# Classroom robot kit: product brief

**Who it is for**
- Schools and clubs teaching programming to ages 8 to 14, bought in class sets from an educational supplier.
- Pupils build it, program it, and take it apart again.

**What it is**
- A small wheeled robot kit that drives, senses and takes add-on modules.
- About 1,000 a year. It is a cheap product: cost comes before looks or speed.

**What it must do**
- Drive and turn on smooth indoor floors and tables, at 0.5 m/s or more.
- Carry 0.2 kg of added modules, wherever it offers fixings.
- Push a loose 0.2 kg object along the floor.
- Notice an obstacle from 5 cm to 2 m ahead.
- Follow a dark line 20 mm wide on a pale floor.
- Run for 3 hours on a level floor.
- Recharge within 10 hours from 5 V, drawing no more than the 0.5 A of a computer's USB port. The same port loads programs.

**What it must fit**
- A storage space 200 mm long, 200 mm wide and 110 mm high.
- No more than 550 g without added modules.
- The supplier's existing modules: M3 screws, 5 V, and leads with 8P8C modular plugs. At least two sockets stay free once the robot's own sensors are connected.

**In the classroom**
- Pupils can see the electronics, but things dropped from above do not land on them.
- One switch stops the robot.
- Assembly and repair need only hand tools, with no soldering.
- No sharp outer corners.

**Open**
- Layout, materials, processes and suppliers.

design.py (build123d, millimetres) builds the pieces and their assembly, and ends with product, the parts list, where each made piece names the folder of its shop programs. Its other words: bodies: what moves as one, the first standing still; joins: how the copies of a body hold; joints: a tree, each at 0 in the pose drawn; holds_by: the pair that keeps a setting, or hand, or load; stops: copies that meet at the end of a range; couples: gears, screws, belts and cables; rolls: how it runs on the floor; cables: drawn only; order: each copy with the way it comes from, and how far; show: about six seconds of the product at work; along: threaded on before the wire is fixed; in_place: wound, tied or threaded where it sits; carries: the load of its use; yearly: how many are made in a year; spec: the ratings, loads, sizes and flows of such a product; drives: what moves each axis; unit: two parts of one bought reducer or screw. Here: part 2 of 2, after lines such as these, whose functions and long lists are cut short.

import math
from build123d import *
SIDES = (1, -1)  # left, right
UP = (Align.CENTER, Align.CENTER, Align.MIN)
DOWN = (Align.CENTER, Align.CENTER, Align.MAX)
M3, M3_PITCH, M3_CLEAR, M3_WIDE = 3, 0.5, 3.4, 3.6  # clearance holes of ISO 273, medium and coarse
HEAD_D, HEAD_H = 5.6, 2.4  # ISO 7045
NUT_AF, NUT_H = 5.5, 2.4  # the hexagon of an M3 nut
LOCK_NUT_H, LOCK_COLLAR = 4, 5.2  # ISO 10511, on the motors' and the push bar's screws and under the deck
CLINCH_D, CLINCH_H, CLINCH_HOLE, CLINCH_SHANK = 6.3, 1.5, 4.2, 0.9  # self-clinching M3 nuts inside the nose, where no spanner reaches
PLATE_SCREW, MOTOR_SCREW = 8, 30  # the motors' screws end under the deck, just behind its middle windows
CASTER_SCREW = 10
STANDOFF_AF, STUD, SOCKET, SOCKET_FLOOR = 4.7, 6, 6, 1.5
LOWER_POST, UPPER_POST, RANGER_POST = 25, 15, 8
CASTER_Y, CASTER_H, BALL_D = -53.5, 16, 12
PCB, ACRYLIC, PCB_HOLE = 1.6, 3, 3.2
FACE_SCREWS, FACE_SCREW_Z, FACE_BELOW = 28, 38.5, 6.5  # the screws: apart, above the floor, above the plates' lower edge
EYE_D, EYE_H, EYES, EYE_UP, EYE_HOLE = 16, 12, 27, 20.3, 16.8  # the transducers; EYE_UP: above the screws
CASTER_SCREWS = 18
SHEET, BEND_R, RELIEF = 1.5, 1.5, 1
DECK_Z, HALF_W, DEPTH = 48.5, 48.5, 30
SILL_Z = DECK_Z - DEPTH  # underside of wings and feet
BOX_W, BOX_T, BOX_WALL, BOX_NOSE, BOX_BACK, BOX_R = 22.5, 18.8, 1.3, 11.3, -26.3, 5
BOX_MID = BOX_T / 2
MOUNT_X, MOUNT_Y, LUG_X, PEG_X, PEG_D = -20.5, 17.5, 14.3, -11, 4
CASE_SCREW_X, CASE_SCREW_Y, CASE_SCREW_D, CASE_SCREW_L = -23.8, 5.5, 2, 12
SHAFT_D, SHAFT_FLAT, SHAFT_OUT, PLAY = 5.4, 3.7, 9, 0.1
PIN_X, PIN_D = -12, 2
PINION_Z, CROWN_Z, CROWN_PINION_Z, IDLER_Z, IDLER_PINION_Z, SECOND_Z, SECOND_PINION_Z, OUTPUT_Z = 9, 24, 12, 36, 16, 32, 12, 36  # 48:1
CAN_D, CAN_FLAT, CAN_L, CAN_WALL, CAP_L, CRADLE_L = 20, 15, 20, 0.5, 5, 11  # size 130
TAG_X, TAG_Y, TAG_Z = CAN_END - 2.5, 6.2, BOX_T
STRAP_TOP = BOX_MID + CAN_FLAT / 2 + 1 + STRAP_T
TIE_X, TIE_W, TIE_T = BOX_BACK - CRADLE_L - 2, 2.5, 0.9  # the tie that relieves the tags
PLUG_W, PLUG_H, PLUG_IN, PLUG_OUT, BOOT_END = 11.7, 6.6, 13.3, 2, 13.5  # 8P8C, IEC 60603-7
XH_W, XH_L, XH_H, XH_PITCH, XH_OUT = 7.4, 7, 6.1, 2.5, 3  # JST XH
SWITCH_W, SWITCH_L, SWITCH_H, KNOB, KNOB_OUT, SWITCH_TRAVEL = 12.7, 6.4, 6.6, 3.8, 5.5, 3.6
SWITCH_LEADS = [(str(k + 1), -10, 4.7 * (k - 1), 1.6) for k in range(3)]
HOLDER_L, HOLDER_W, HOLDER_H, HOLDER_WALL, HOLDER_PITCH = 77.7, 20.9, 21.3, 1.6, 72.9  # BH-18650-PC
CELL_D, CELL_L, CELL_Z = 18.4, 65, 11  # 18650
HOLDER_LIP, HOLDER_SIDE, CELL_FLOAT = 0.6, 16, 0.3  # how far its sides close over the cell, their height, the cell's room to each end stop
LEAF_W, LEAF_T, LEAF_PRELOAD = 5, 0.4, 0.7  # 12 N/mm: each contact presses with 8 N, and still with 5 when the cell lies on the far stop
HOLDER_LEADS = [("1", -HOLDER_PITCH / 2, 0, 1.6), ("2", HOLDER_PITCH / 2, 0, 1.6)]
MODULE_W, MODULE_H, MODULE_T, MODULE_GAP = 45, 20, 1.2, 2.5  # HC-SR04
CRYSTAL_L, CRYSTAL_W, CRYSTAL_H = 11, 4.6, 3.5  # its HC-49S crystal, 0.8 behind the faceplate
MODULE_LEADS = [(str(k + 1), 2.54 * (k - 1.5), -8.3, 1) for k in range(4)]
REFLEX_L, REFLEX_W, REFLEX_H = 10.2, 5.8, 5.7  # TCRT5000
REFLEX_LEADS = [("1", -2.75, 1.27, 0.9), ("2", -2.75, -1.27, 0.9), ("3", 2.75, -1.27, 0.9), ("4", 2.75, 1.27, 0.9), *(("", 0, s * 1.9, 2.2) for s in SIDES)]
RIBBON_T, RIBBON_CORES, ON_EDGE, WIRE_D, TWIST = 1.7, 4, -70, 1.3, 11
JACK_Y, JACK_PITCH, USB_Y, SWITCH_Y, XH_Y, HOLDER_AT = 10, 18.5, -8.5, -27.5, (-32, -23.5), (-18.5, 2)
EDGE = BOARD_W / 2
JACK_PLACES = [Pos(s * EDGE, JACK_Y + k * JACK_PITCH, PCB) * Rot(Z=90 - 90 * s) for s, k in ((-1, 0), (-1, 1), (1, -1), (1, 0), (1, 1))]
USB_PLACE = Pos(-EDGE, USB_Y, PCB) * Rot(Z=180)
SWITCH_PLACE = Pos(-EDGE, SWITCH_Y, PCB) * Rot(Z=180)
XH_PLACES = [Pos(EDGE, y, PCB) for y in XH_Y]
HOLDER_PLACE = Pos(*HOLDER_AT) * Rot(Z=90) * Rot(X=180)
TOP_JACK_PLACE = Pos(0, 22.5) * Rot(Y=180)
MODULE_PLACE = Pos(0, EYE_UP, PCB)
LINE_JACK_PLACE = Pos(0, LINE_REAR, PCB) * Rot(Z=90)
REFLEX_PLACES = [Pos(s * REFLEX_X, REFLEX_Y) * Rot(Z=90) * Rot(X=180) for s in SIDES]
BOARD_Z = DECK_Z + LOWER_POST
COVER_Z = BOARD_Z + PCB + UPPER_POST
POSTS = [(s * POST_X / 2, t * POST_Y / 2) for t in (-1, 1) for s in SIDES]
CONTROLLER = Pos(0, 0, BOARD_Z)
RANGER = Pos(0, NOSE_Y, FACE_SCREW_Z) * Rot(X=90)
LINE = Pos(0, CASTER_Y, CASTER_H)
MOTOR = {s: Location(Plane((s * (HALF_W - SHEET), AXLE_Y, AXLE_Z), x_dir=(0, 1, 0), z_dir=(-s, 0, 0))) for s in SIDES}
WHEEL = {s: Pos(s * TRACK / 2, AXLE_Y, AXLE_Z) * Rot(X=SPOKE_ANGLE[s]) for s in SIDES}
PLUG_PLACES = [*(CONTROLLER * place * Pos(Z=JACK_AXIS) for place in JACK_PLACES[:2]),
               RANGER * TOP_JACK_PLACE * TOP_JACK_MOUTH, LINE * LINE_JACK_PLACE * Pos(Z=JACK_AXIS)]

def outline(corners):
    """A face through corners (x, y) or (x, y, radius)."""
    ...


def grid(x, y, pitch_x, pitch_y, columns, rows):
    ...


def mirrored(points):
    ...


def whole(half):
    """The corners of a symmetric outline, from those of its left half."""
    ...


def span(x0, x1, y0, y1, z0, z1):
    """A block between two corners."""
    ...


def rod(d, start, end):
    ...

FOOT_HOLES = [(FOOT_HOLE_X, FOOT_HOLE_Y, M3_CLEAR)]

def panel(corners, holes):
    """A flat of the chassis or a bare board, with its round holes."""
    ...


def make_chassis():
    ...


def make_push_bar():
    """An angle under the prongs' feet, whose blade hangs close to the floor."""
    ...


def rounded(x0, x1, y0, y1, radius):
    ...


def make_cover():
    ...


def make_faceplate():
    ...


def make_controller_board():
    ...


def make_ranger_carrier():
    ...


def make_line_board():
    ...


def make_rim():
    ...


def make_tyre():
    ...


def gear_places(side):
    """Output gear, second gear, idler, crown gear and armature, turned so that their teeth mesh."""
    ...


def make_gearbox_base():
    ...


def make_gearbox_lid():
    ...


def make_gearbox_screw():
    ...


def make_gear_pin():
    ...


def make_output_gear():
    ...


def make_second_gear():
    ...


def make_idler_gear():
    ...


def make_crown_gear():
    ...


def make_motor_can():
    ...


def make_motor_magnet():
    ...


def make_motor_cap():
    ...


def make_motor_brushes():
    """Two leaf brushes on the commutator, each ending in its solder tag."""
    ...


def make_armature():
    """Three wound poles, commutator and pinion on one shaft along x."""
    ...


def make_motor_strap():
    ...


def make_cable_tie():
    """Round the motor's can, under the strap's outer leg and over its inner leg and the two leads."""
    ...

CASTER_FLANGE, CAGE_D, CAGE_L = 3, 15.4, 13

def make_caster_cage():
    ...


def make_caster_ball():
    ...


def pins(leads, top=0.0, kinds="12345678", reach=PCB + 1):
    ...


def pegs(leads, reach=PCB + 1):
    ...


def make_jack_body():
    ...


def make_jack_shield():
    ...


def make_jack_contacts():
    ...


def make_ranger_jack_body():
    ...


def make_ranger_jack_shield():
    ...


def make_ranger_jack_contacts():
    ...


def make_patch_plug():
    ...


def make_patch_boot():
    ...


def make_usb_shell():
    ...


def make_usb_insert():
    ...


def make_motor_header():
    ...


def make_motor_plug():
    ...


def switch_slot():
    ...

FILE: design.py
def make_switch_frame():
    with BuildPart() as frame:
        add(span(-SWITCH_L, 0, -SWITCH_W / 2, SWITCH_W / 2, 0, SWITCH_H))
        add([span(-SWITCH_L, -0.4, -SWITCH_W / 2, SWITCH_W / 2, 0.4, SWITCH_H - 0.4), switch_slot(), span(-SWITCH_L, -3.5, -0.8, 0.8, 1, SWITCH_H),
             *(span(-5.2, -2.8, s * 2.4, s * 4.8, 1, SWITCH_H) for s in SIDES)], mode=Mode.SUBTRACT)
    return frame.part


def make_switch_base():
    with BuildPart() as base:
        add(span(-SWITCH_L, -0.4, -SWITCH_W / 2, SWITCH_W / 2, 0.4, SWITCH_H - 0.4))
        add(span(-3.2, -0.4, 0.6 - SWITCH_W / 2, SWITCH_W / 2 - 0.6, 0.9, SWITCH_H - 0.9), mode=Mode.SUBTRACT)
    return base.part


def make_switch_legs():
    with BuildPart() as legs:
        for name, x, y, d in SWITCH_LEADS:
            leg = [(-SWITCH_L, 2.8), (x + 0.5, 2.8, 1), (x + 0.5, -PCB - 1), (x - 0.5, -PCB - 1), (x - 0.5, 3.8, 2), (-SWITCH_L, 3.8)]
            extrude(Plane.XZ.offset(-y) * outline(leg), 0.4, both=True)
    return legs.part


def make_switch_knob():
    with BuildPart() as knob:
        add(span(-0.5, KNOB_OUT, -KNOB / 2, KNOB / 2, (SWITCH_H - KNOB) / 2, (SWITCH_H + KNOB) / 2))
        fillet(knob.faces().sort_by(Axis.X)[-1].edges(), 0.4)
        add(span(-3.15, -0.45, -3.8, 3.8, 0.95, SWITCH_H - 0.95))
    return knob.part


def make_cell_holder():
    inner, stop, mouth = HOLDER_L / 2 - HOLDER_WALL, CELL_L / 2 + CELL_FLOAT, CELL_D / 2 - HOLDER_LIP
    with BuildPart() as holder:
        Box(HOLDER_L, HOLDER_W, HOLDER_H, align=UP)
        # the trough ends at two stops and closes over the cell behind a lead-in; each contact has a pocket
        add([rod(CELL_D + 0.4, (-stop, 0, CELL_Z), (stop, 0, CELL_Z)), span(-inner, inner, -LEAF_W / 2 - 0.2, LEAF_W / 2 + 0.2, HOLDER_WALL, HOLDER_H)], mode=Mode.SUBTRACT)
        extrude(Plane.YZ * outline(whole([(mouth, CELL_Z), (mouth, HOLDER_SIDE - 1), (CELL_D / 2 + 0.2, HOLDER_SIDE), (CELL_D / 2 + 0.2, HOLDER_H)])), stop, both=True, mode=Mode.SUBTRACT)
        # the sides are scooped for fingers
        extrude(Plane.XZ * outline(whole([(16, 8, 3), (20, HOLDER_SIDE, 1), (inner, HOLDER_SIDE, 4), (inner, HOLDER_H)])), HOLDER_W, both=True, mode=Mode.SUBTRACT)
        for s in SIDES:  # each end wall has a shallow panel, a hole, and a window for its contact
            add([span(s * HOLDER_L / 2, s * (HOLDER_L / 2 - 0.4), -6, 6, 0, HOLDER_H), rod(2.4, (s * inner, 0, HOLDER_H - 4.5), (s * HOLDER_L, 0, HOLDER_H - 4.5)),
                 span(s * inner, s * HOLDER_L, -1, 1, 4, 9)], mode=Mode.SUBTRACT)
        add([span(x - LEAF_T / 2, x + LEAF_T / 2, -0.6, 0.6, 0, HOLDER_WALL) for name, x, y, d in HOLDER_LEADS], mode=Mode.SUBTRACT)
    return holder.part


def make_cell_contacts():
    """Two hairpin leaves, drawn free, that stand with their full width on the holder's floor; their tails pass through it."""
    back, face, tip = (HOLDER_PITCH + LEAF_T) / 2, (HOLDER_PITCH - LEAF_T) / 2, CELL_L / 2 - LEAF_PRELOAD
    leaf = [(back, HOLDER_WALL), (back, 17), (face - LEAF_T, 17), (tip, CELL_Z + 1), (tip, CELL_Z - 1), (tip + LEAF_T, CELL_Z - 1), (tip + LEAF_T, CELL_Z + 0.9), (face, 17 - LEAF_T), (face, HOLDER_WALL)]
    with BuildPart() as contacts:
        for s in SIDES:
            extrude(Plane.XZ * outline([(s * x, z) for x, z in leaf]), LEAF_W / 2, both=True)
            add(span(s * face, s * back, -0.6, 0.6, -PCB - 1, HOLDER_WALL))
    return contacts.part


def make_cell():
    with BuildPart() as cell:
        Cylinder(CELL_D / 2, CELL_L - 1.2, align=UP)
        chamfer(cell.edges().filter_by(GeomType.CIRCLE), 0.4)
        Cylinder(3.3, CELL_L, align=UP)
    return cell.part


def make_ranging_board():
    with BuildPart() as board:
        holes = [(x, y, 1.4) for x, y in grid(0, 0, MODULE_W - 3.4, MODULE_H - 3.4, 2, 2)]
        extrude(Plane.XY.offset(MODULE_GAP) * panel(rounded(-MODULE_W / 2, MODULE_W / 2, -MODULE_H / 2, MODULE_H / 2, 0.3), holes), MODULE_T)
    return board.part


def make_ranging_header():
    """The four-pin header and the three chips on the module's back."""
    y = MODULE_LEADS[0][2]
    with BuildPart() as header:
        add([span(-5.1, 5.1, y - 1.25, y + 1.25, 0, MODULE_GAP), *pins(MODULE_LEADS, reach=PCB + 0.8),
             *(span(x - 2, x + 2, -4.3, 4.3, MODULE_GAP - 1.5, MODULE_GAP) for x in (-17, 0, 17))])
    return header.part


def make_ranging_crystal():
    with BuildPart() as crystal:
        with BuildSketch():
            SlotOverall(CRYSTAL_L, CRYSTAL_W)
        extrude(amount=CRYSTAL_H)
        fillet(crystal.faces().sort_by(Axis.Z)[-1].edges(), 0.5)
    return crystal.part


def make_transducer():
    r = EYE_D / 2
    with BuildPart() as can:  # a drawn can, crimped at its foot, with its horn inside
        with BuildSketch(Plane.XZ):
            add(outline([(0, 0), (r + 0.3, 0), (r + 0.3, 1, 0.3), (r, 1.3), (r, EYE_H, 0.5), (r - 1.6, EYE_H), (r - 1.6, EYE_H - 0.4), (r - 0.5, EYE_H - 0.4), (r - 0.5, 4), (1, 4), (1, 6), (3.8, 8), (3.5, 8), (0, 6.3)]))
        revolve(axis=Axis.Z)
    return can.part


def make_transducer_mesh():
    r = EYE_D / 2 - 0.5
    with BuildPart() as mesh:
        with BuildSketch():
            Circle(r)
            with Locations([p for p in grid(0, 0, 0.9, 0.9, 14, 14) if math.hypot(*p) < r - 1.2]):
                Rectangle(0.7, 0.7, mode=Mode.SUBTRACT)
        extrude(amount=0.2)
    return mesh.part


def make_reflex_sensor():
    with BuildPart() as sensor:
        Box(REFLEX_L, REFLEX_W, REFLEX_H, align=UP)
        chamfer(sensor.edges().group_by(Axis.Z)[-1], 1.3)
        add([*pegs(REFLEX_LEADS, PCB + 1.8), span(-0.4, 0.4, -1.6, 1.6, REFLEX_H, REFLEX_H + 1), rod(2.9, (2.3, 0, REFLEX_H), (2.3, 0, REFLEX_H + 1))])
    return sensor.part


def make_reflex_leads():
    with BuildPart() as leads:
        add(pins(REFLEX_LEADS))
    return leads.part


def make_reflex_emitter():
    with BuildPart() as lens:
        Cylinder(1.45, 1.3, align=UP)
        fillet(lens.edges().sort_by(Axis.Z)[-1], 1.1)
    return lens.part


# ================================================================ Fasteners (bought)

def pan_screw(length):
    with BuildPart() as screw:
        with BuildSketch(Plane.XZ):
            with BuildLine():
                Polyline((1.6, HEAD_H), (0, HEAD_H), (0, -length), (M3 / 2 - 0.35, -length), (M3 / 2, 0.35 - length), (M3 / 2, 0), (HEAD_D / 2, 0), (HEAD_D / 2, 1.1))
                RadiusArc((HEAD_D / 2, 1.1), (1.6, HEAD_H), -1.6)
            make_face()
        revolve(axis=Axis.Z)
        for plane in (Plane.XZ, Plane.YZ):  # cross recess
            extrude(plane * outline([(-1.55, HEAD_H), (-0.4, 0.6), (0.4, 0.6), (1.55, HEAD_H)]), 0.35, both=True, mode=Mode.SUBTRACT)
    return screw.part


def make_plate_screw():
    return pan_screw(PLATE_SCREW)


def make_caster_screw():
    return pan_screw(CASTER_SCREW)


def make_motor_screw():
    return pan_screw(MOTOR_SCREW)


def hexagon(across, length):
    with BuildPart(mode=Mode.PRIVATE) as bar:
        Cylinder(0.59 * across, length, align=UP)
        chamfer(bar.edges().filter_by(GeomType.CIRCLE), 0.07 * across)
        with BuildSketch():
            RegularPolygon(across / 2, 6, major_radius=False)
        extrude(amount=length, mode=Mode.INTERSECT)
    return bar.part


def make_nut():
    with BuildPart() as nut:
        Cylinder(CLINCH_D / 2, CLINCH_H, align=UP)
        Cylinder(CLINCH_HOLE / 2, CLINCH_SHANK, align=DOWN)
        Hole(M3 / 2)
    return nut.part


def make_lock_nut():
    with BuildPart() as nut:
        add(hexagon(NUT_AF, NUT_H))
        Cylinder(LOCK_COLLAR / 2, LOCK_NUT_H, align=UP)
        fillet(nut.edges().sort_by(Axis.Z)[-1], 0.4)
        Cylinder(M3 / 2, LOCK_NUT_H, align=UP, mode=Mode.SUBTRACT)
    return nut.part


def socket_floor(length):
    return max(length - SOCKET, SOCKET_FLOOR)


def standoff(length):
    with BuildPart() as post:
        add(hexagon(STANDOFF_AF, length))
        Cylinder(M3 / 2, STUD, align=DOWN)
        chamfer(post.edges().group_by(Axis.Z)[0], 0.3)
        add(rod(M3, (0, 0, socket_floor(length)), (0, 0, length)), mode=Mode.SUBTRACT)
    return post.part


def make_lower_standoff():
    return standoff(LOWER_POST)


def make_upper_standoff():
    return standoff(UPPER_POST)


def make_ranger_standoff():
    return standoff(RANGER_POST)


# ================================================================ Cable routes

def lay(route, step, last):
    """Stations (run, point, way, across) along a route, across carried on from +y without twist; and the degrees that it then lacks to lie along last."""
    path = Edge.make_spline([Vector(p) for p in route[1:-1]], [Vector(route[0]), Vector(route[-1])], scale=False)
    count, across, stations = round(path.length / step), Vector(0, 1, 0), []
    for k in range(count + 1):
        way = path % (k / count)
        across = (across - way * across.dot(way)).normalized()
        stations.append((k * path.length / count, path @ (k / count), way, across))
    lacking = math.degrees(math.atan2(across.cross(Vector(last)).dot(way), across.dot(Vector(last))))
    return stations, (lacking + 90) % 180 - 90


def ramp(run, start, end):
    return min(max((run - start) / (end - start), 0), 1)


def strands(rows, d):
    """One cable through each column of points."""
    cables = []
    for line in zip(*rows):
        ways = [(line[min(k + 1, len(line) - 1)] - line[max(k - 1, 0)]).normalized() for k in range(len(line))]
        cables.append({"d": d, "finish": "black pvc", "through": [["frame", [round(v, 2) for v in p], [round(v, 2) for v in w]] for p, w in zip(line, ways)]})
    return cables


def patch_lead(route, untwist):
    """A flat lead stands on edge after its first boot, and turns over the run untwist to lie flat in its second."""
    stations, lacking = lay(route, 6, (1, 0, 0))
    back = (lacking - ON_EDGE + 90) % 180 - 90
    rows = []
    for run, point, way, across in stations:
        across = across.rotate(Axis((0, 0, 0), way), ON_EDGE * ramp(run, 0, 30) + back * ramp(run, *untwist))
        rows.append([point + across * (k - (RIBBON_CORES - 1) / 2) * RIBBON_T for k in range(RIBBON_CORES)])
    return strands(rows, RIBBON_T)


def twisted_pair(route):
    """Two wires from a motor plug, twisted, that lie side by side under the tie and part for the motor's tags."""
    stations, lacking = lay(route, TWIST / 4, (0, 0, 1))
    length, parting = stations[-1][0], TIE_X - TIE_W / 2 - TAG_X
    turns = 360 * round((length - 2 * parting) / TWIST) + lacking
    rows = []
    for run, point, way, across in stations:
        apart = max(WIRE_D / 2, XH_PITCH / 2 - 0.1 * run) + (TAG_Y - WIRE_D / 2) * ramp(run, length - parting, length) ** 2
        shift = across.rotate(Axis((0, 0, 0), way), turns * ramp(run, 4, length - 2 * parting)) * apart
        rows.append([point + shift, point - shift])
    return strands(rows, WIRE_D)


BOOT_ENDS = [tuple((place * Pos(BOOT_END)).position) for place in PLUG_PLACES]
WIRE_ENDS = [tuple((CONTROLLER * place * Pos(0.6, 0, XH_H / 2)).position) for place in XH_PLACES]
ON_MOTOR = {s: [tuple((MOTOR[s] * Pos(x, 0, STRAP_TOP + WIRE_D / 2)).position) for x in (TIE_X + 2 * TIE_W, TIE_X, TAG_X)] for s in SIDES}
# Each route: the way out, the points
RANGER_ROUTE = [(-1, 0, 0), BOOT_ENDS[0], (-66, 11.3, 80.7), (-73, 13.8, 80.3), (-79, 17.4, 78.7), (-82.8, 21.2, 76.6), (-83.9, 25.3, 74.5), (-82, 29, 72.9), (-77, 32, 71.7),
                (-66, 37.5, 70), (-53, 44.5, 68), (-40, 49, 67.3), (-24, 50.3, 65), (-6, 45, 62), (0, 28, 61), (0, -5, 61), BOOT_ENDS[2], (0, -1, 0)]
LINE_ROUTE = [(-1, 0, 0), BOOT_ENDS[1], (-66, 28.7, 81), (-73, 30.3, 80.5), (-80.5, 35.5, 77), (-83.5, 42.5, 70.5), (-77, 48, 65.5), (-60, 52.3, 67), (-38, 56.5, 69.5), (-18, 60, 67),
              (-4, 65, 57), (0, 66, 43), (0, 55, 31), (0, 30, 24.5), BOOT_ENDS[3], (0, -1, 0)]
LEFT_ROUTE = [(1, 0, 0), WIRE_ENDS[0], (55, -31.6, 77.7), (62, -30.5, 76.7), (66, -29.7, 74.4), (67.5, -29, 70.5), (65.7, -28.6, 66.3), (61, -28.5, 64), (48, -30, 61), (33, -32, 56.5),
              (21.5, -35, 52), (17.5, -35, 44), (15, -26, 33), (14.5, -7, 31), (16.5, -0.5, 31.5), (21.5, 1.5, 32.3), (26.2, -1, 33), *ON_MOTOR[1], (0, -1, 0)]
RIGHT_ROUTE = [(1, 0, 0), WIRE_ENDS[1], (56, -22.5, 78.1), (64.5, -21, 77.9), (68.6, -20.3, 76.3), (70.3, -19.6, 72.5), (68.6, -19.2, 68.7), (64.5, -19, 67.1), (50, -20, 67), (35, -22, 65),
               (24, -26, 57), (19, -29, 48), (12, -26, 41), (-2, -18, 37), (-15, -2, 34), (-21.5, 1.5, 33), (-26.2, -1, 33), *ON_MOTOR[-1], (0, -1, 0)]


if __name__ == "__main__":
    gears = {s: gear_places(s) for s in SIDES}
    motors = list(MOTOR.values())
    jacks = [*(CONTROLLER * place for place in JACK_PLACES), LINE * LINE_JACK_PLACE]
    headers = [CONTROLLER * place for place in XH_PLACES]
    switch, holder, module = CONTROLLER * SWITCH_PLACE, CONTROLLER * HOLDER_PLACE, RANGER * MODULE_PLACE
    eyes = [module * Pos(s * EYES / 2, 0, MODULE_GAP + MODULE_T) for s in SIDES]
    mounts = [place * Pos(MOUNT_X, s * MOUNT_Y / 2) for place in motors for s in SIDES]
    face_screws = [RANGER * Pos(s * FACE_SCREWS / 2) for s in SIDES]
    caster_screws = [LINE * Pos(s * CASTER_SCREWS / 2) for s in SIDES]
    bar_screws = [Pos(x, y, SILL_Z) for x, y, d in mirrored(FOOT_HOLES)]
    flip = Rot(X=180)

    def copies(piece, places):
        return [place * piece for place in places]

    assembly = Compound(children=[
        Location() * make_chassis(),  # Chassis-1
        Location() * make_push_bar(),  # Push bar-1
        *copies(make_rim(), [WHEEL[s] * Location(Plane((0, 0, 0), x_dir=(0, 0, 1), z_dir=(s, 0, 0))) for s in SIDES]),  # Rim
        *copies(make_tyre(), [WHEEL[s] * Rot(Y=90) for s in SIDES]),  # Tyre
        *copies(make_gearbox_base(), motors),  # Gearbox base
        *copies(make_gearbox_lid(), motors),  # Gearbox lid
        *copies(make_gearbox_screw(), [place * Pos(CASE_SCREW_X, s * CASE_SCREW_Y, BOX_T - 1.5) for place in motors for s in SIDES]),  # Gearbox screw
        *copies(make_gear_pin(), [place * Pos(PIN_X, 0, 0.5) for place in motors]),  # Gear pin
        *copies(make_output_gear(), [gears[s][0] for s in SIDES]),  # Output gear
        *copies(make_second_gear(), [gears[s][1] for s in SIDES]),  # Second gear
        *copies(make_idler_gear(), [gears[s][2] for s in SIDES]),  # Idler gear
        *copies(make_crown_gear(), [gears[s][3] for s in SIDES]),  # Crown gear
        *copies(make_armature(), [gears[s][4] for s in SIDES]),  # Armature
        *copies(make_motor_can(), motors),  # Motor can
        *copies(make_motor_magnet(), [place * turn for place in motors for turn in (Pos(), Pos(Z=BOX_T) * flip)]),  # Motor magnet
        *copies(make_motor_cap(), motors),  # Motor cap
        *copies(make_motor_brushes(), motors),  # Motor brushes
        *copies(make_motor_strap(), motors),  # Motor strap
        LINE * make_line_board(),  # Line board-1
        *copies(make_reflex_sensor(), [LINE * place for place in REFLEX_PLACES]),  # Reflex sensor
        *copies(make_reflex_leads(), [LINE * place for place in REFLEX_PLACES]),  # Reflex leads
        *copies(make_reflex_emitter(), [LINE * place * Pos(-2.3, 0, REFLEX_H) for place in REFLEX_PLACES]),  # Reflex emitter
        LINE * make_caster_cage(),  # Caster cage-1
        Pos(0, CASTER_Y, BALL_D / 2) * make_caster_ball(),  # Caster ball-1
        RANGER * make_ranger_carrier(),  # Ranger carrier-1
        RANGER * TOP_JACK_PLACE * make_ranger_jack_body(),  # Ranger jack body-1
        RANGER * TOP_JACK_PLACE * make_ranger_jack_shield(),  # Ranger jack shield-1
        RANGER * TOP_JACK_PLACE * make_ranger_jack_contacts(),  # Ranger jack contacts-1
        module * make_ranging_board(),  # Ranging module-1
        module * make_ranging_header(),  # Ranging header-1
        module * Pos(0, MODULE_H / 2 - 3, MODULE_GAP + MODULE_T) * make_ranging_crystal(),  # Ranging crystal-1
        *copies(make_transducer(), eyes),  # Transducer
        *copies(make_transducer_mesh(), [place * Pos(Z=EYE_H - 0.6) * Rot(Z=45) for place in eyes]),  # Transducer mesh
        RANGER * Pos(Z=PCB + RANGER_POST) * make_faceplate(),  # Faceplate-1
        CONTROLLER * make_controller_board(),  # Controller board-1
        *copies(make_jack_body(), jacks),  # Jack body
        *copies(make_jack_shield(), jacks),  # Jack shield
        *copies(make_jack_contacts(), jacks),  # Jack contacts
        CONTROLLER * USB_PLACE * make_usb_shell(),  # USB shell-1
        CONTROLLER * USB_PLACE * make_usb_insert(),  # USB insert-1
        switch * make_switch_frame(),  # Switch frame-1
        switch * make_switch_base(),  # Switch base-1
        switch * make_switch_legs(),  # Switch legs-1
        switch * Pos(0, SWITCH_TRAVEL / 2) * make_switch_knob(),  # Switch knob-1
        *copies(make_motor_header(), headers),  # Motor header
        *copies(make_motor_plug(), headers),  # Motor plug
        holder * make_cell_holder(),  # Cell holder-1
        holder * make_cell_contacts(),  # Cell contacts-1
        holder * Pos(CELL_L / 2, 0, CELL_Z) * Rot(Y=-90) * make_cell(),  # Cell-1
        *copies(make_patch_plug(), PLUG_PLACES),  # Patch plug
        *copies(make_patch_boot(), PLUG_PLACES),  # Patch boot
        Pos(Z=COVER_Z) * make_cover(),  # Cover-1
        *copies(make_lower_standoff(), [Pos(x, y, DECK_Z) for x, y in POSTS]),  # Lower standoff
        *copies(make_upper_standoff(), [Pos(x, y, BOARD_Z + PCB) for x, y in POSTS]),  # Upper standoff
        *copies(make_ranger_standoff(), [place * Pos(Z=PCB) for place in face_screws]),  # Ranger standoff
        *copies(make_plate_screw(), [*(Pos(x, y, COVER_Z + ACRYLIC) for x, y in POSTS), *(place * Pos(Z=PCB + RANGER_POST + ACRYLIC) for place in face_screws),
                                     *(place * Pos(Z=-SHEET) * flip for place in bar_screws)]),  # Plate screw
        *copies(make_motor_screw(), [place * Pos(Z=-SHEET) * flip for place in mounts]),  # Motor screw
        *copies(make_caster_screw(), [place * Pos(Z=-CASTER_FLANGE) * flip for place in caster_screws]),  # Caster screw
        *copies(make_lock_nut(), [*(Pos(x, y, DECK_Z - SHEET) * flip for x, y in POSTS), *(place * Pos(Z=BOX_T) for place in mounts), *(place * Pos(Z=SHEET) for place in bar_screws)]),  # Lock nut
        *copies(make_nut(), [*(place * Pos(Z=-SHEET) * flip for place in face_screws), *(place * Pos(Z=PCB + SHEET) for place in caster_screws)]),  # Nut
        *copies(make_cable_tie(), motors),  # Cable tie
    ])


# ================================================================ Product

def each(name, *numbers):
    return [f"{name}-{k}" for k in numbers]


def bought(name, material, finish, grams, **more):
    return {"bought": name, "material": material, "finish": finish, "grams": grams, **more}


def brass_standoff(length, grams):
    threads = [{"male": True, "d": M3, "pitch": M3_PITCH, "from": [0, 0, 0], "to": [0, 0, -STUD]},
               {"male": False, "d": M3, "pitch": M3_PITCH, "from": [0, 0, length], "to": [0, 0, socket_floor(length)]}]
    return bought(f"male-female hexagon standoff M3 x {length} + {STUD}, {STANDOFF_AF} across flats, brass", "brass", "brass", grams, threads=threads)


GEARMOTOR = "TT gear motor with 1:48 gearbox, 3-6 V, 200 rpm, 0.16 A idle, 1 A stalled"
TT_WHEEL = "five-spoke wheel 66 x 26 with rubber tyre, push-on hub for a TT shaft 5.4 x 3.7"
CASTER = "ball caster, 12 mm steel ball in a plastic cage"
JACK, TOP_JACK = "shielded RJ45 jack 8P8C, side entry", "shielded RJ45 jack 8P8C, top entry"
USB = "USB type B socket, 5 V 3 A"
SWITCH = "slide switch SPDT, 12.7 x 6.6, right angle, 3 A"
HOLDER = "battery holder 1 x 18650, solder pins 72.9 apart"
RANGING = "ultrasonic ranging sensor module HC-SR04, 5 V 15 mA"
REFLEX = "reflex sensor TCRT5000"
PATCH = "RJ45 plug with moulded boot, on a flat patch lead"
NAMES = {1: "left", -1: "right"}
NUMBER = {1: 1, -1: 2}
GEARMOTOR_PARTS = ("Gearbox base", "Gearbox lid", "Gear pin", "Output gear", "Second gear", "Idler gear", "Crown gear", "Armature", "Motor can", "Motor cap", "Motor brushes", "Motor strap")
# The gear train from the wheel back to the motor: (body, piece, where its axis lies along the unit, turns for one of the stage before).
TRAIN = (("wheel", "Output gear", 0, 1), ("second gear", "Second gear", PIN_X, -OUTPUT_Z / SECOND_PINION_Z), ("idler", "Idler gear", 0, -SECOND_Z / IDLER_PINION_Z),
         ("crown gear", "Crown gear", PIN_X, -IDLER_Z / CROWN_PINION_Z), ("armature", "Armature", BOX_BACK - CAN_L / 2, CROWN_Z / PINION_Z))


def gearmotor(k):
    return [*(f"{name}-{k}" for name in GEARMOTOR_PARTS), *each("Gearbox screw", 2 * k - 1, 2 * k), *each("Motor magnet", 2 * k - 1, 2 * k)]


def jack(k):
    return [f"Jack {part}-{k}" for part in ("body", "shield", "contacts")]


def put(names, way, travel):
    return {"put": names, "from": way, "travel": travel}


ABOVE, BELOW, AHEAD, BEHIND = [0, 0, 1], [0, 0, -1], [0, -1, 0], [0, 1, 0]

product = {
    "name": "Two-wheel classroom robot",
    "yearly": 1000,
    "pieces": {
        "Chassis": {"folder": "chassis", "material": "aluminium 5052-H32", "finish": "#dfe2e4 paint"},
        "Push bar": {"folder": "push_bar", "material": "aluminium 5052-H32", "finish": "#dfe2e4 paint"},
        "Cover": {"folder": "cover", "material": "acrylic", "finish": "#3c3650 clear"},
        "Faceplate": {"folder": "faceplate", "material": "acrylic", "finish": "#3c3650 clear"},
        "Controller board": {"folder": "controller_board", "material": "FR4", "finish": "#4b2385 plastic"},
        "Ranger carrier": {"folder": "ranger_carrier", "material": "FR4", "finish": "black plastic"},
        "Line board": {"folder": "line_board", "material": "FR4", "finish": "#4b2385 plastic"},
        "Rim": bought(TT_WHEEL, "abs", "black plastic", 11.5),
        "Tyre": bought(TT_WHEEL, "rubber", "black rubber", 20),
        "Gearbox base": bought(GEARMOTOR, "abs", "yellow plastic", 4),
        "Gearbox lid": bought(GEARMOTOR, "abs", "yellow plastic", 4),
        "Gearbox screw": bought(GEARMOTOR, "steel", "blackened steel", 0.35),
        "Gear pin": bought(GEARMOTOR, "steel", "steel", 0.45),
        "Output gear": bought(GEARMOTOR, "acetal", "white plastic", 1.9),

        "Second gear": bought(GEARMOTOR, "acetal", "white plastic", 0.6),
        "Idler gear": bought(GEARMOTOR, "acetal", "white plastic", 1.3),
        "Crown gear": bought(GEARMOTOR, "acetal", "white plastic", 0.5),
        "Armature": bought(GEARMOTOR, "steel and copper", "copper", 6),
        "Motor can": bought(GEARMOTOR, "zinc steel", "zinc steel", 5.3),
        "Motor magnet": bought(GEARMOTOR, "ferrite", "dark grey", 2.1),
        "Motor cap": bought(GEARMOTOR, "nylon", "white plastic", 0.8),
        "Motor brushes": bought(GEARMOTOR, "phosphor bronze", "brass", 0.1),
        "Motor strap": bought(GEARMOTOR, "pc", "clear", 0.4, flexible=True),
        "Caster cage": bought(CASTER, "acetal", "white plastic", 1.5),
        "Caster ball": bought(CASTER, "bearing steel", "chrome", 7.1),
        "Jack body": bought(JACK, "pbt", "black plastic", 1.8),
        "Jack shield": bought(JACK, "brass", "nickel", 1.9),
        "Jack contacts": bought(JACK, "phosphor bronze", "gold", 0.13),
        "Ranger jack body": bought(TOP_JACK, "pbt", "black plastic", 2.4),
        "Ranger jack shield": bought(TOP_JACK, "brass", "nickel", 2.3),
        "Ranger jack contacts": bought(TOP_JACK, "phosphor bronze", "gold", 0.13),
        "USB shell": bought(USB, "brass", "nickel", 2),
        "USB insert": bought(USB, "pbt", "white plastic", 1.5),
        "Switch frame": bought(SWITCH, "steel", "nickel", 0.7),
        "Switch base": bought(SWITCH, "bakelite", "black plastic", 0.5),
        "Switch legs": bought(SWITCH, "brass", "nickel", 0.2),
        "Switch knob": bought(SWITCH, "acetal", "black plastic", 0.2),
        "Motor header": bought("JST XH header, 2 pins, side entry, 3 A", "nylon", "white plastic", 0.3),
        "Motor plug": bought("JST XH plug, 2 contacts, 3 A", "nylon", "white plastic", 0.3),
        "Cell holder": bought(HOLDER, "nylon", "black plastic", 8),
        "Cell contacts": bought(HOLDER, "spring steel, nickel plated", "nickel", 0.8, flexible=True),
        "Cell": {"bought": "CELL 18650", "finish": "#2a8fb8 plastic", "grams": 48},
        "Ranging module": bought(RANGING, "FR4", "#1c5fa8 paint", 2.2),
        "Ranging header": bought(RANGING, "pbt", "black plastic", 0.8),
        "Ranging crystal": bought(RANGING, "steel", "nickel", 0.5),
        "Transducer": bought(RANGING, "aluminium", "aluminium", 2.3),
        "Transducer mesh": bought(RANGING, "steel", "black paint", 0.1),
        "Reflex sensor": bought(REFLEX, "pc", "black plastic", 0.3),
        "Reflex leads": bought(REFLEX, "copper", "tin", 0.03),
        "Reflex emitter": bought(REFLEX, "epoxy", "#4a86c8 plastic", 0.05),
        "Patch plug": bought(PATCH, "pc", "clear", 1.2),
        "Patch boot": bought(PATCH, "pvc", "black plastic", 1.1),
        "Lower standoff": brass_standoff(LOWER_POST, 4),
        "Upper standoff": brass_standoff(UPPER_POST, 2.4),
        "Ranger standoff": brass_standoff(RANGER_POST, 1.1),
        "Plate screw": {"bought": f"ISO7045 M3x{PLATE_SCREW}", "finish": "zinc steel"},
        "Motor screw": {"bought": f"ISO7045 M3x{MOTOR_SCREW}", "finish": "zinc steel"},
        "Caster screw": {"bought": f"ISO7045 M3x{CASTER_SCREW}", "finish": "zinc steel"},
        "Lock nut": {"bought": "ISO10511 M3", "finish": "zinc steel"},
        "Nut": {"bought": "CLINCH M3", "finish": "zinc steel"},
        "Cable tie": bought("cable tie 2.5 x 100, nylon, 80 N", "pa66", "white plastic", 0.3, flexible=True),
    },
    "bodies": {
        "frame": ["Chassis-1"],
        **{f"{NAMES[s]} {body}": [f"{name}-{NUMBER[s]}" for name in ((piece, "Rim", "Tyre") if body == "wheel" else (piece,))] for s in SIDES for body, piece, x, ratio in TRAIN},
        "caster ball": ["Caster ball-1"],
        "switch knob": ["Switch knob-1"],
    },
    "joins": [
        *([f"Rim-{k}", f"Output gear-{k}", "press"] for k in (1, 2)),  # the flats carry the torque and hold it on
        *([f"Tyre-{k}", f"Rim-{k}", "press"] for k in (1, 2)),  # stretched over a flange and held by its beads
        *([name, "Controller board-1", "solder"] for name in [*each("Jack contacts", 1, 2, 3, 4, 5), *each("Jack shield", 1, 2, 3, 4, 5), "USB shell-1", "USB insert-1", "Switch legs-1", *each("Motor header", 1, 2), "Cell contacts-1"]),
        *([name, "Line board-1", "solder"] for name in ["Jack contacts-6", "Jack shield-6", *each("Reflex leads", 1, 2)]),
        *([name, "Ranger carrier-1", "solder"] for name in ["Ranger jack contacts-1", "Ranger jack shield-1", "Ranging header-1"]),
        *([f"Patch plug-{k}", name, "snap"] for k, name in enumerate(["Jack body-1", "Jack body-2", "Ranger jack body-1", "Jack body-6"], 1)),
        *([f"Motor plug-{k}", f"Motor header-{k}", "press"] for k in (1, 2)),  # held by its contacts and a detent, and pulled out by hand
        ["Cell holder-1", "Controller board-1", "glue"],  # its whole floor, 16 cm2, is bonded before the tails are soldered, so that they carry only current
        ["Cell-1", "Cell holder-1", "snap"],
        *([name, "Chassis-1", "press"] for name in each("Nut", 1, 2, 3, 4)),
        *([f"Cable tie-{k}", f"Motor can-{k}", "tie"] for k in (1, 2)),  # drawn tight by its ratchet
    ],
    "joints": [
        *({"name": f"{NAMES[s]} {body}", "type": "hinge", "on": "frame", "moves": f"{NAMES[s]} {body}", "at": list((MOTOR[s] * Pos(x, 0, BOX_MID)).position),
           "axis": [0, 1, 0] if body == "armature" else [1, 0, 0]} for s in SIDES for body, piece, x, ratio in TRAIN),
        {"name": "caster", "type": "hinge", "on": "frame", "moves": "caster ball", "at": [0, CASTER_Y, BALL_D / 2], "axis": [1, 0, 0]},  # the ball rolls every way
        {"name": "power switch", "type": "slide", "on": "frame", "moves": "switch knob", "at": [-EDGE, SWITCH_Y, BOARD_Z + PCB + SWITCH_H / 2], "axis": [0, 1, 0],
         "range": [0, SWITCH_TRAVEL], "holds_by": ["Switch knob-1", "Switch base-1"]},
    ],
    "stops": [{"joint": "power switch", "at": at, "between": ["Switch knob-1", "Switch frame-1"]} for at in (0, SWITCH_TRAVEL)],
    "couples": [{"follows": f"{NAMES[s]} {stage[0]}", "drive": f"{NAMES[s]} {before[0]}", "ratio": stage[3] * (s if stage[0] == "armature" else 1),
                 "between": [f"{stage[1]}-{NUMBER[s]}", f"{before[1]}-{NUMBER[s]}"], "unit": True} for s in SIDES for before, stage in zip(TRAIN, TRAIN[1:])],
    # The motor gives 200 rpm free and 0.078 N m stalled at 6 V; behind its bridge and fuse, 197 rpm (0.68 m/s) and 0.068 N m.
    # The rated torque speeds the robot and its armatures up by 1.3 m/s2; each tyre carries 1.4 N and slips at about 0.036 N m, before its motor stalls.
    "drives": [{"joint": f"{NAMES[s]} wheel", "by": [f"Motor can-{NUMBER[s]}", f"Armature-{NUMBER[s]}"], "rated": 0.02, "peak": 0.065, "speed": 1180} for s in SIDES],
    "rolls": {"along": AHEAD, "wheels": [["left wheel", "Tyre-1"], ["right wheel", "Tyre-2"], ["caster", "Caster ball-1"]]},
    # Rails
    #   VBUS  5 V, 0.5 A    USB socket (a computer or an adapter), through a resettable fuse; feeds the TP4056 charger (0.46 A while the robot is off,
    #                       0.1 A while it is on, with thermistor) and the logic, never the motors; a suppressor array guards it and both data lines
    #   VBAT  3.7 V, 3 A    the cell, 3,400 mAh, behind a transistor that blocks it when reversed, its DW01 protection and a resettable fuse that holds 3 A;
    #                       1 A on a level floor, 1.8 A at the rated torque, 2.7 A with both tyres slipping, 4.1 A for the 0.1 s of a start or reversal
    #   VIN   3.7 V, 3 A    VBAT through the slide switch, which is the stop: it cuts the drives, and by a transistor the logic
    #   VM    6 V, 1.5 A    from VIN by an MT3608 step-up converter, which limits the current above that; feeds only the TB6612 (1.2 A a bridge, 3.2 A peak);
    #                       a suppressor diode holds it under 10.4 V while the motors brake or are pushed
    #   +5V   5 V, 0.3 A    from USB or VIN by an MT3608 of its own, which works from 2 V (it gets 2.3 in a start on a nearly flat cell); feeds the ATmega328P, the CH340G, the lights and the five ports
    # Loads
    #   left motor   0.16 A free, 0.37 A rated, 0.89 A stalled   bridge A, resettable fuse 0.4 A, front XH header, twisted pair of 0.2 mm2 to its tags
    #   right motor  0.16 A free, 0.37 A rated, 0.89 A stalled   bridge B, resettable fuse 0.4 A, rear XH header, twisted pair of 0.2 mm2 to its tags
    #   ranger       15 mA   trigger A2 and echo A3, front right jack, flat lead to the carrier's jack
    #   line board   58 mA   inputs A0 and A1, rear right jack, flat lead to the board's jack
    # There are no brakes, encoders or fans; the bridges short the windings to stop.
    "cables": [*patch_lead(RANGER_ROUTE, (150, 200)), *patch_lead(LINE_ROUTE, (125, 165)), *twisted_pair(LEFT_ROUTE), *twisted_pair(RIGHT_ROUTE)],
    "order": [
        {"put": ["Chassis-1"]},
        # The sheet shop presses the clinch nuts in, on a goosenecked anvil; the caster's with a punch through the deck's front holes.
        {"put": each("Nut", 1, 2), "path": [[0, 22, 0], [0, 0, -35]]},
        {"put": each("Nut", 3, 4), "path": [[0, 0, 3], [0, 12, 0], [0, 0, -25]]},
        put(each("Lower standoff", 1, 2, 3, 4), ABOVE, 10),
        put(each("Lock nut", 1, 2, 3, 4), BELOW, 35),
        *(step for s, k in NUMBER.items() for step in (
            {"put": gearmotor(k), "path": [[-s * (SHAFT_OUT + 1), 0, 0], [0, 0, -35]]},
            put(each("Motor screw", 2 * k - 1, 2 * k), [s, 0, 0], 35),
            {"put": each("Lock nut", 3 + 2 * k, 4 + 2 * k), "path": [[-s * 12, 0, 0], [0, 0, -35]]},
            {"put": [f"Cable tie-{k}"], "in_place": "tied"})),
        {"group": "ranger", "steps": [
            {"put": ["Ranger carrier-1"]},
            put(["Ranger jack body-1", "Ranger jack shield-1", "Ranger jack contacts-1"], BEHIND, 5),
            put(["Ranging module-1", "Ranging header-1", "Ranging crystal-1", *each("Transducer", 1, 2), *each("Transducer mesh", 1, 2)], AHEAD, 5)]},
        put(["@ranger"], AHEAD, 50),
        put(each("Ranger standoff", 1, 2), AHEAD, 35),
        put(["Faceplate-1"], AHEAD, 25),
        put(each("Plate screw", 5, 6), AHEAD, 25),
        {"group": "line sensor", "steps": [
            {"put": ["Line board-1"]},
            put(jack(6), ABOVE, 5),
            *(put([f"Reflex sensor-{k}", f"Reflex leads-{k}", f"Reflex emitter-{k}"], BELOW, 5) for k in (1, 2))]},
        put(["@line sensor"], BELOW, 20),
        put(["Caster cage-1", "Caster ball-1"], BELOW, 15),
        put(each("Caster screw", 1, 2), BELOW, 25),
        put(["Push bar-1"], BELOW, 15),
        put(each("Plate screw", 7, 8), BELOW, 25),
        put(each("Lock nut", 9, 10), ABOVE, 35),
        {"put": ["Patch plug-4", "Patch boot-4"], "path": [[0, 15, 0], [0, 0, -30]]},
        {"put": ["Patch plug-3", "Patch boot-3"], "path": [[0, 15, 0], [0, 0, 30]]},
        {"group": "controller", "steps": [
            {"put": ["Controller board-1"]},
            *(put(jack(k), ABOVE, 20) for k in range(1, 6)),
            put(["USB shell-1", "USB insert-1"], ABOVE, 20),
            put(["Switch frame-1", "Switch base-1", "Switch legs-1", "Switch knob-1"], ABOVE, 20),
            put(each("Motor header", 1, 2), ABOVE, 20),
            put(["Cell holder-1", "Cell contacts-1"], BELOW, 10),
            put(["Cell-1"], BELOW, 25)]},
        put(["@controller"], ABOVE, 30),
        put(each("Upper standoff", 1, 2, 3, 4), ABOVE, 25),
        put(each("Motor plug", 1, 2), [1, 0, 0], 35),
        *(put([f"Patch plug-{k}", f"Patch boot-{k}"], [-1, 0, 0], 45) for k in (1, 2)),
        put(["Cover-1"], ABOVE, 10),
        put(each("Plate screw", 1, 2, 3, 4), ABOVE, 12),
        *(put([f"Rim-{k}", f"Tyre-{k}"], [s, 0, 0], 30) for s, k in NUMBER.items()),
    ],
    "show": [{"light": True, "seconds": 0.5}, {"move": {"roll": 300}, "seconds": 2.2}, {"light": True, "seconds": 0.5}, {"move": {"roll": 0}, "seconds": 2.2},
             {"move": {"power switch": SWITCH_TRAVEL}, "seconds": 0.4}, {"light": False, "seconds": 0.3}],
    "carries": [{"on": ["Chassis-1"], "newtons": 2}],
    "spec": {"grams": 480, "volts": 5, "run_hours": 3},
}
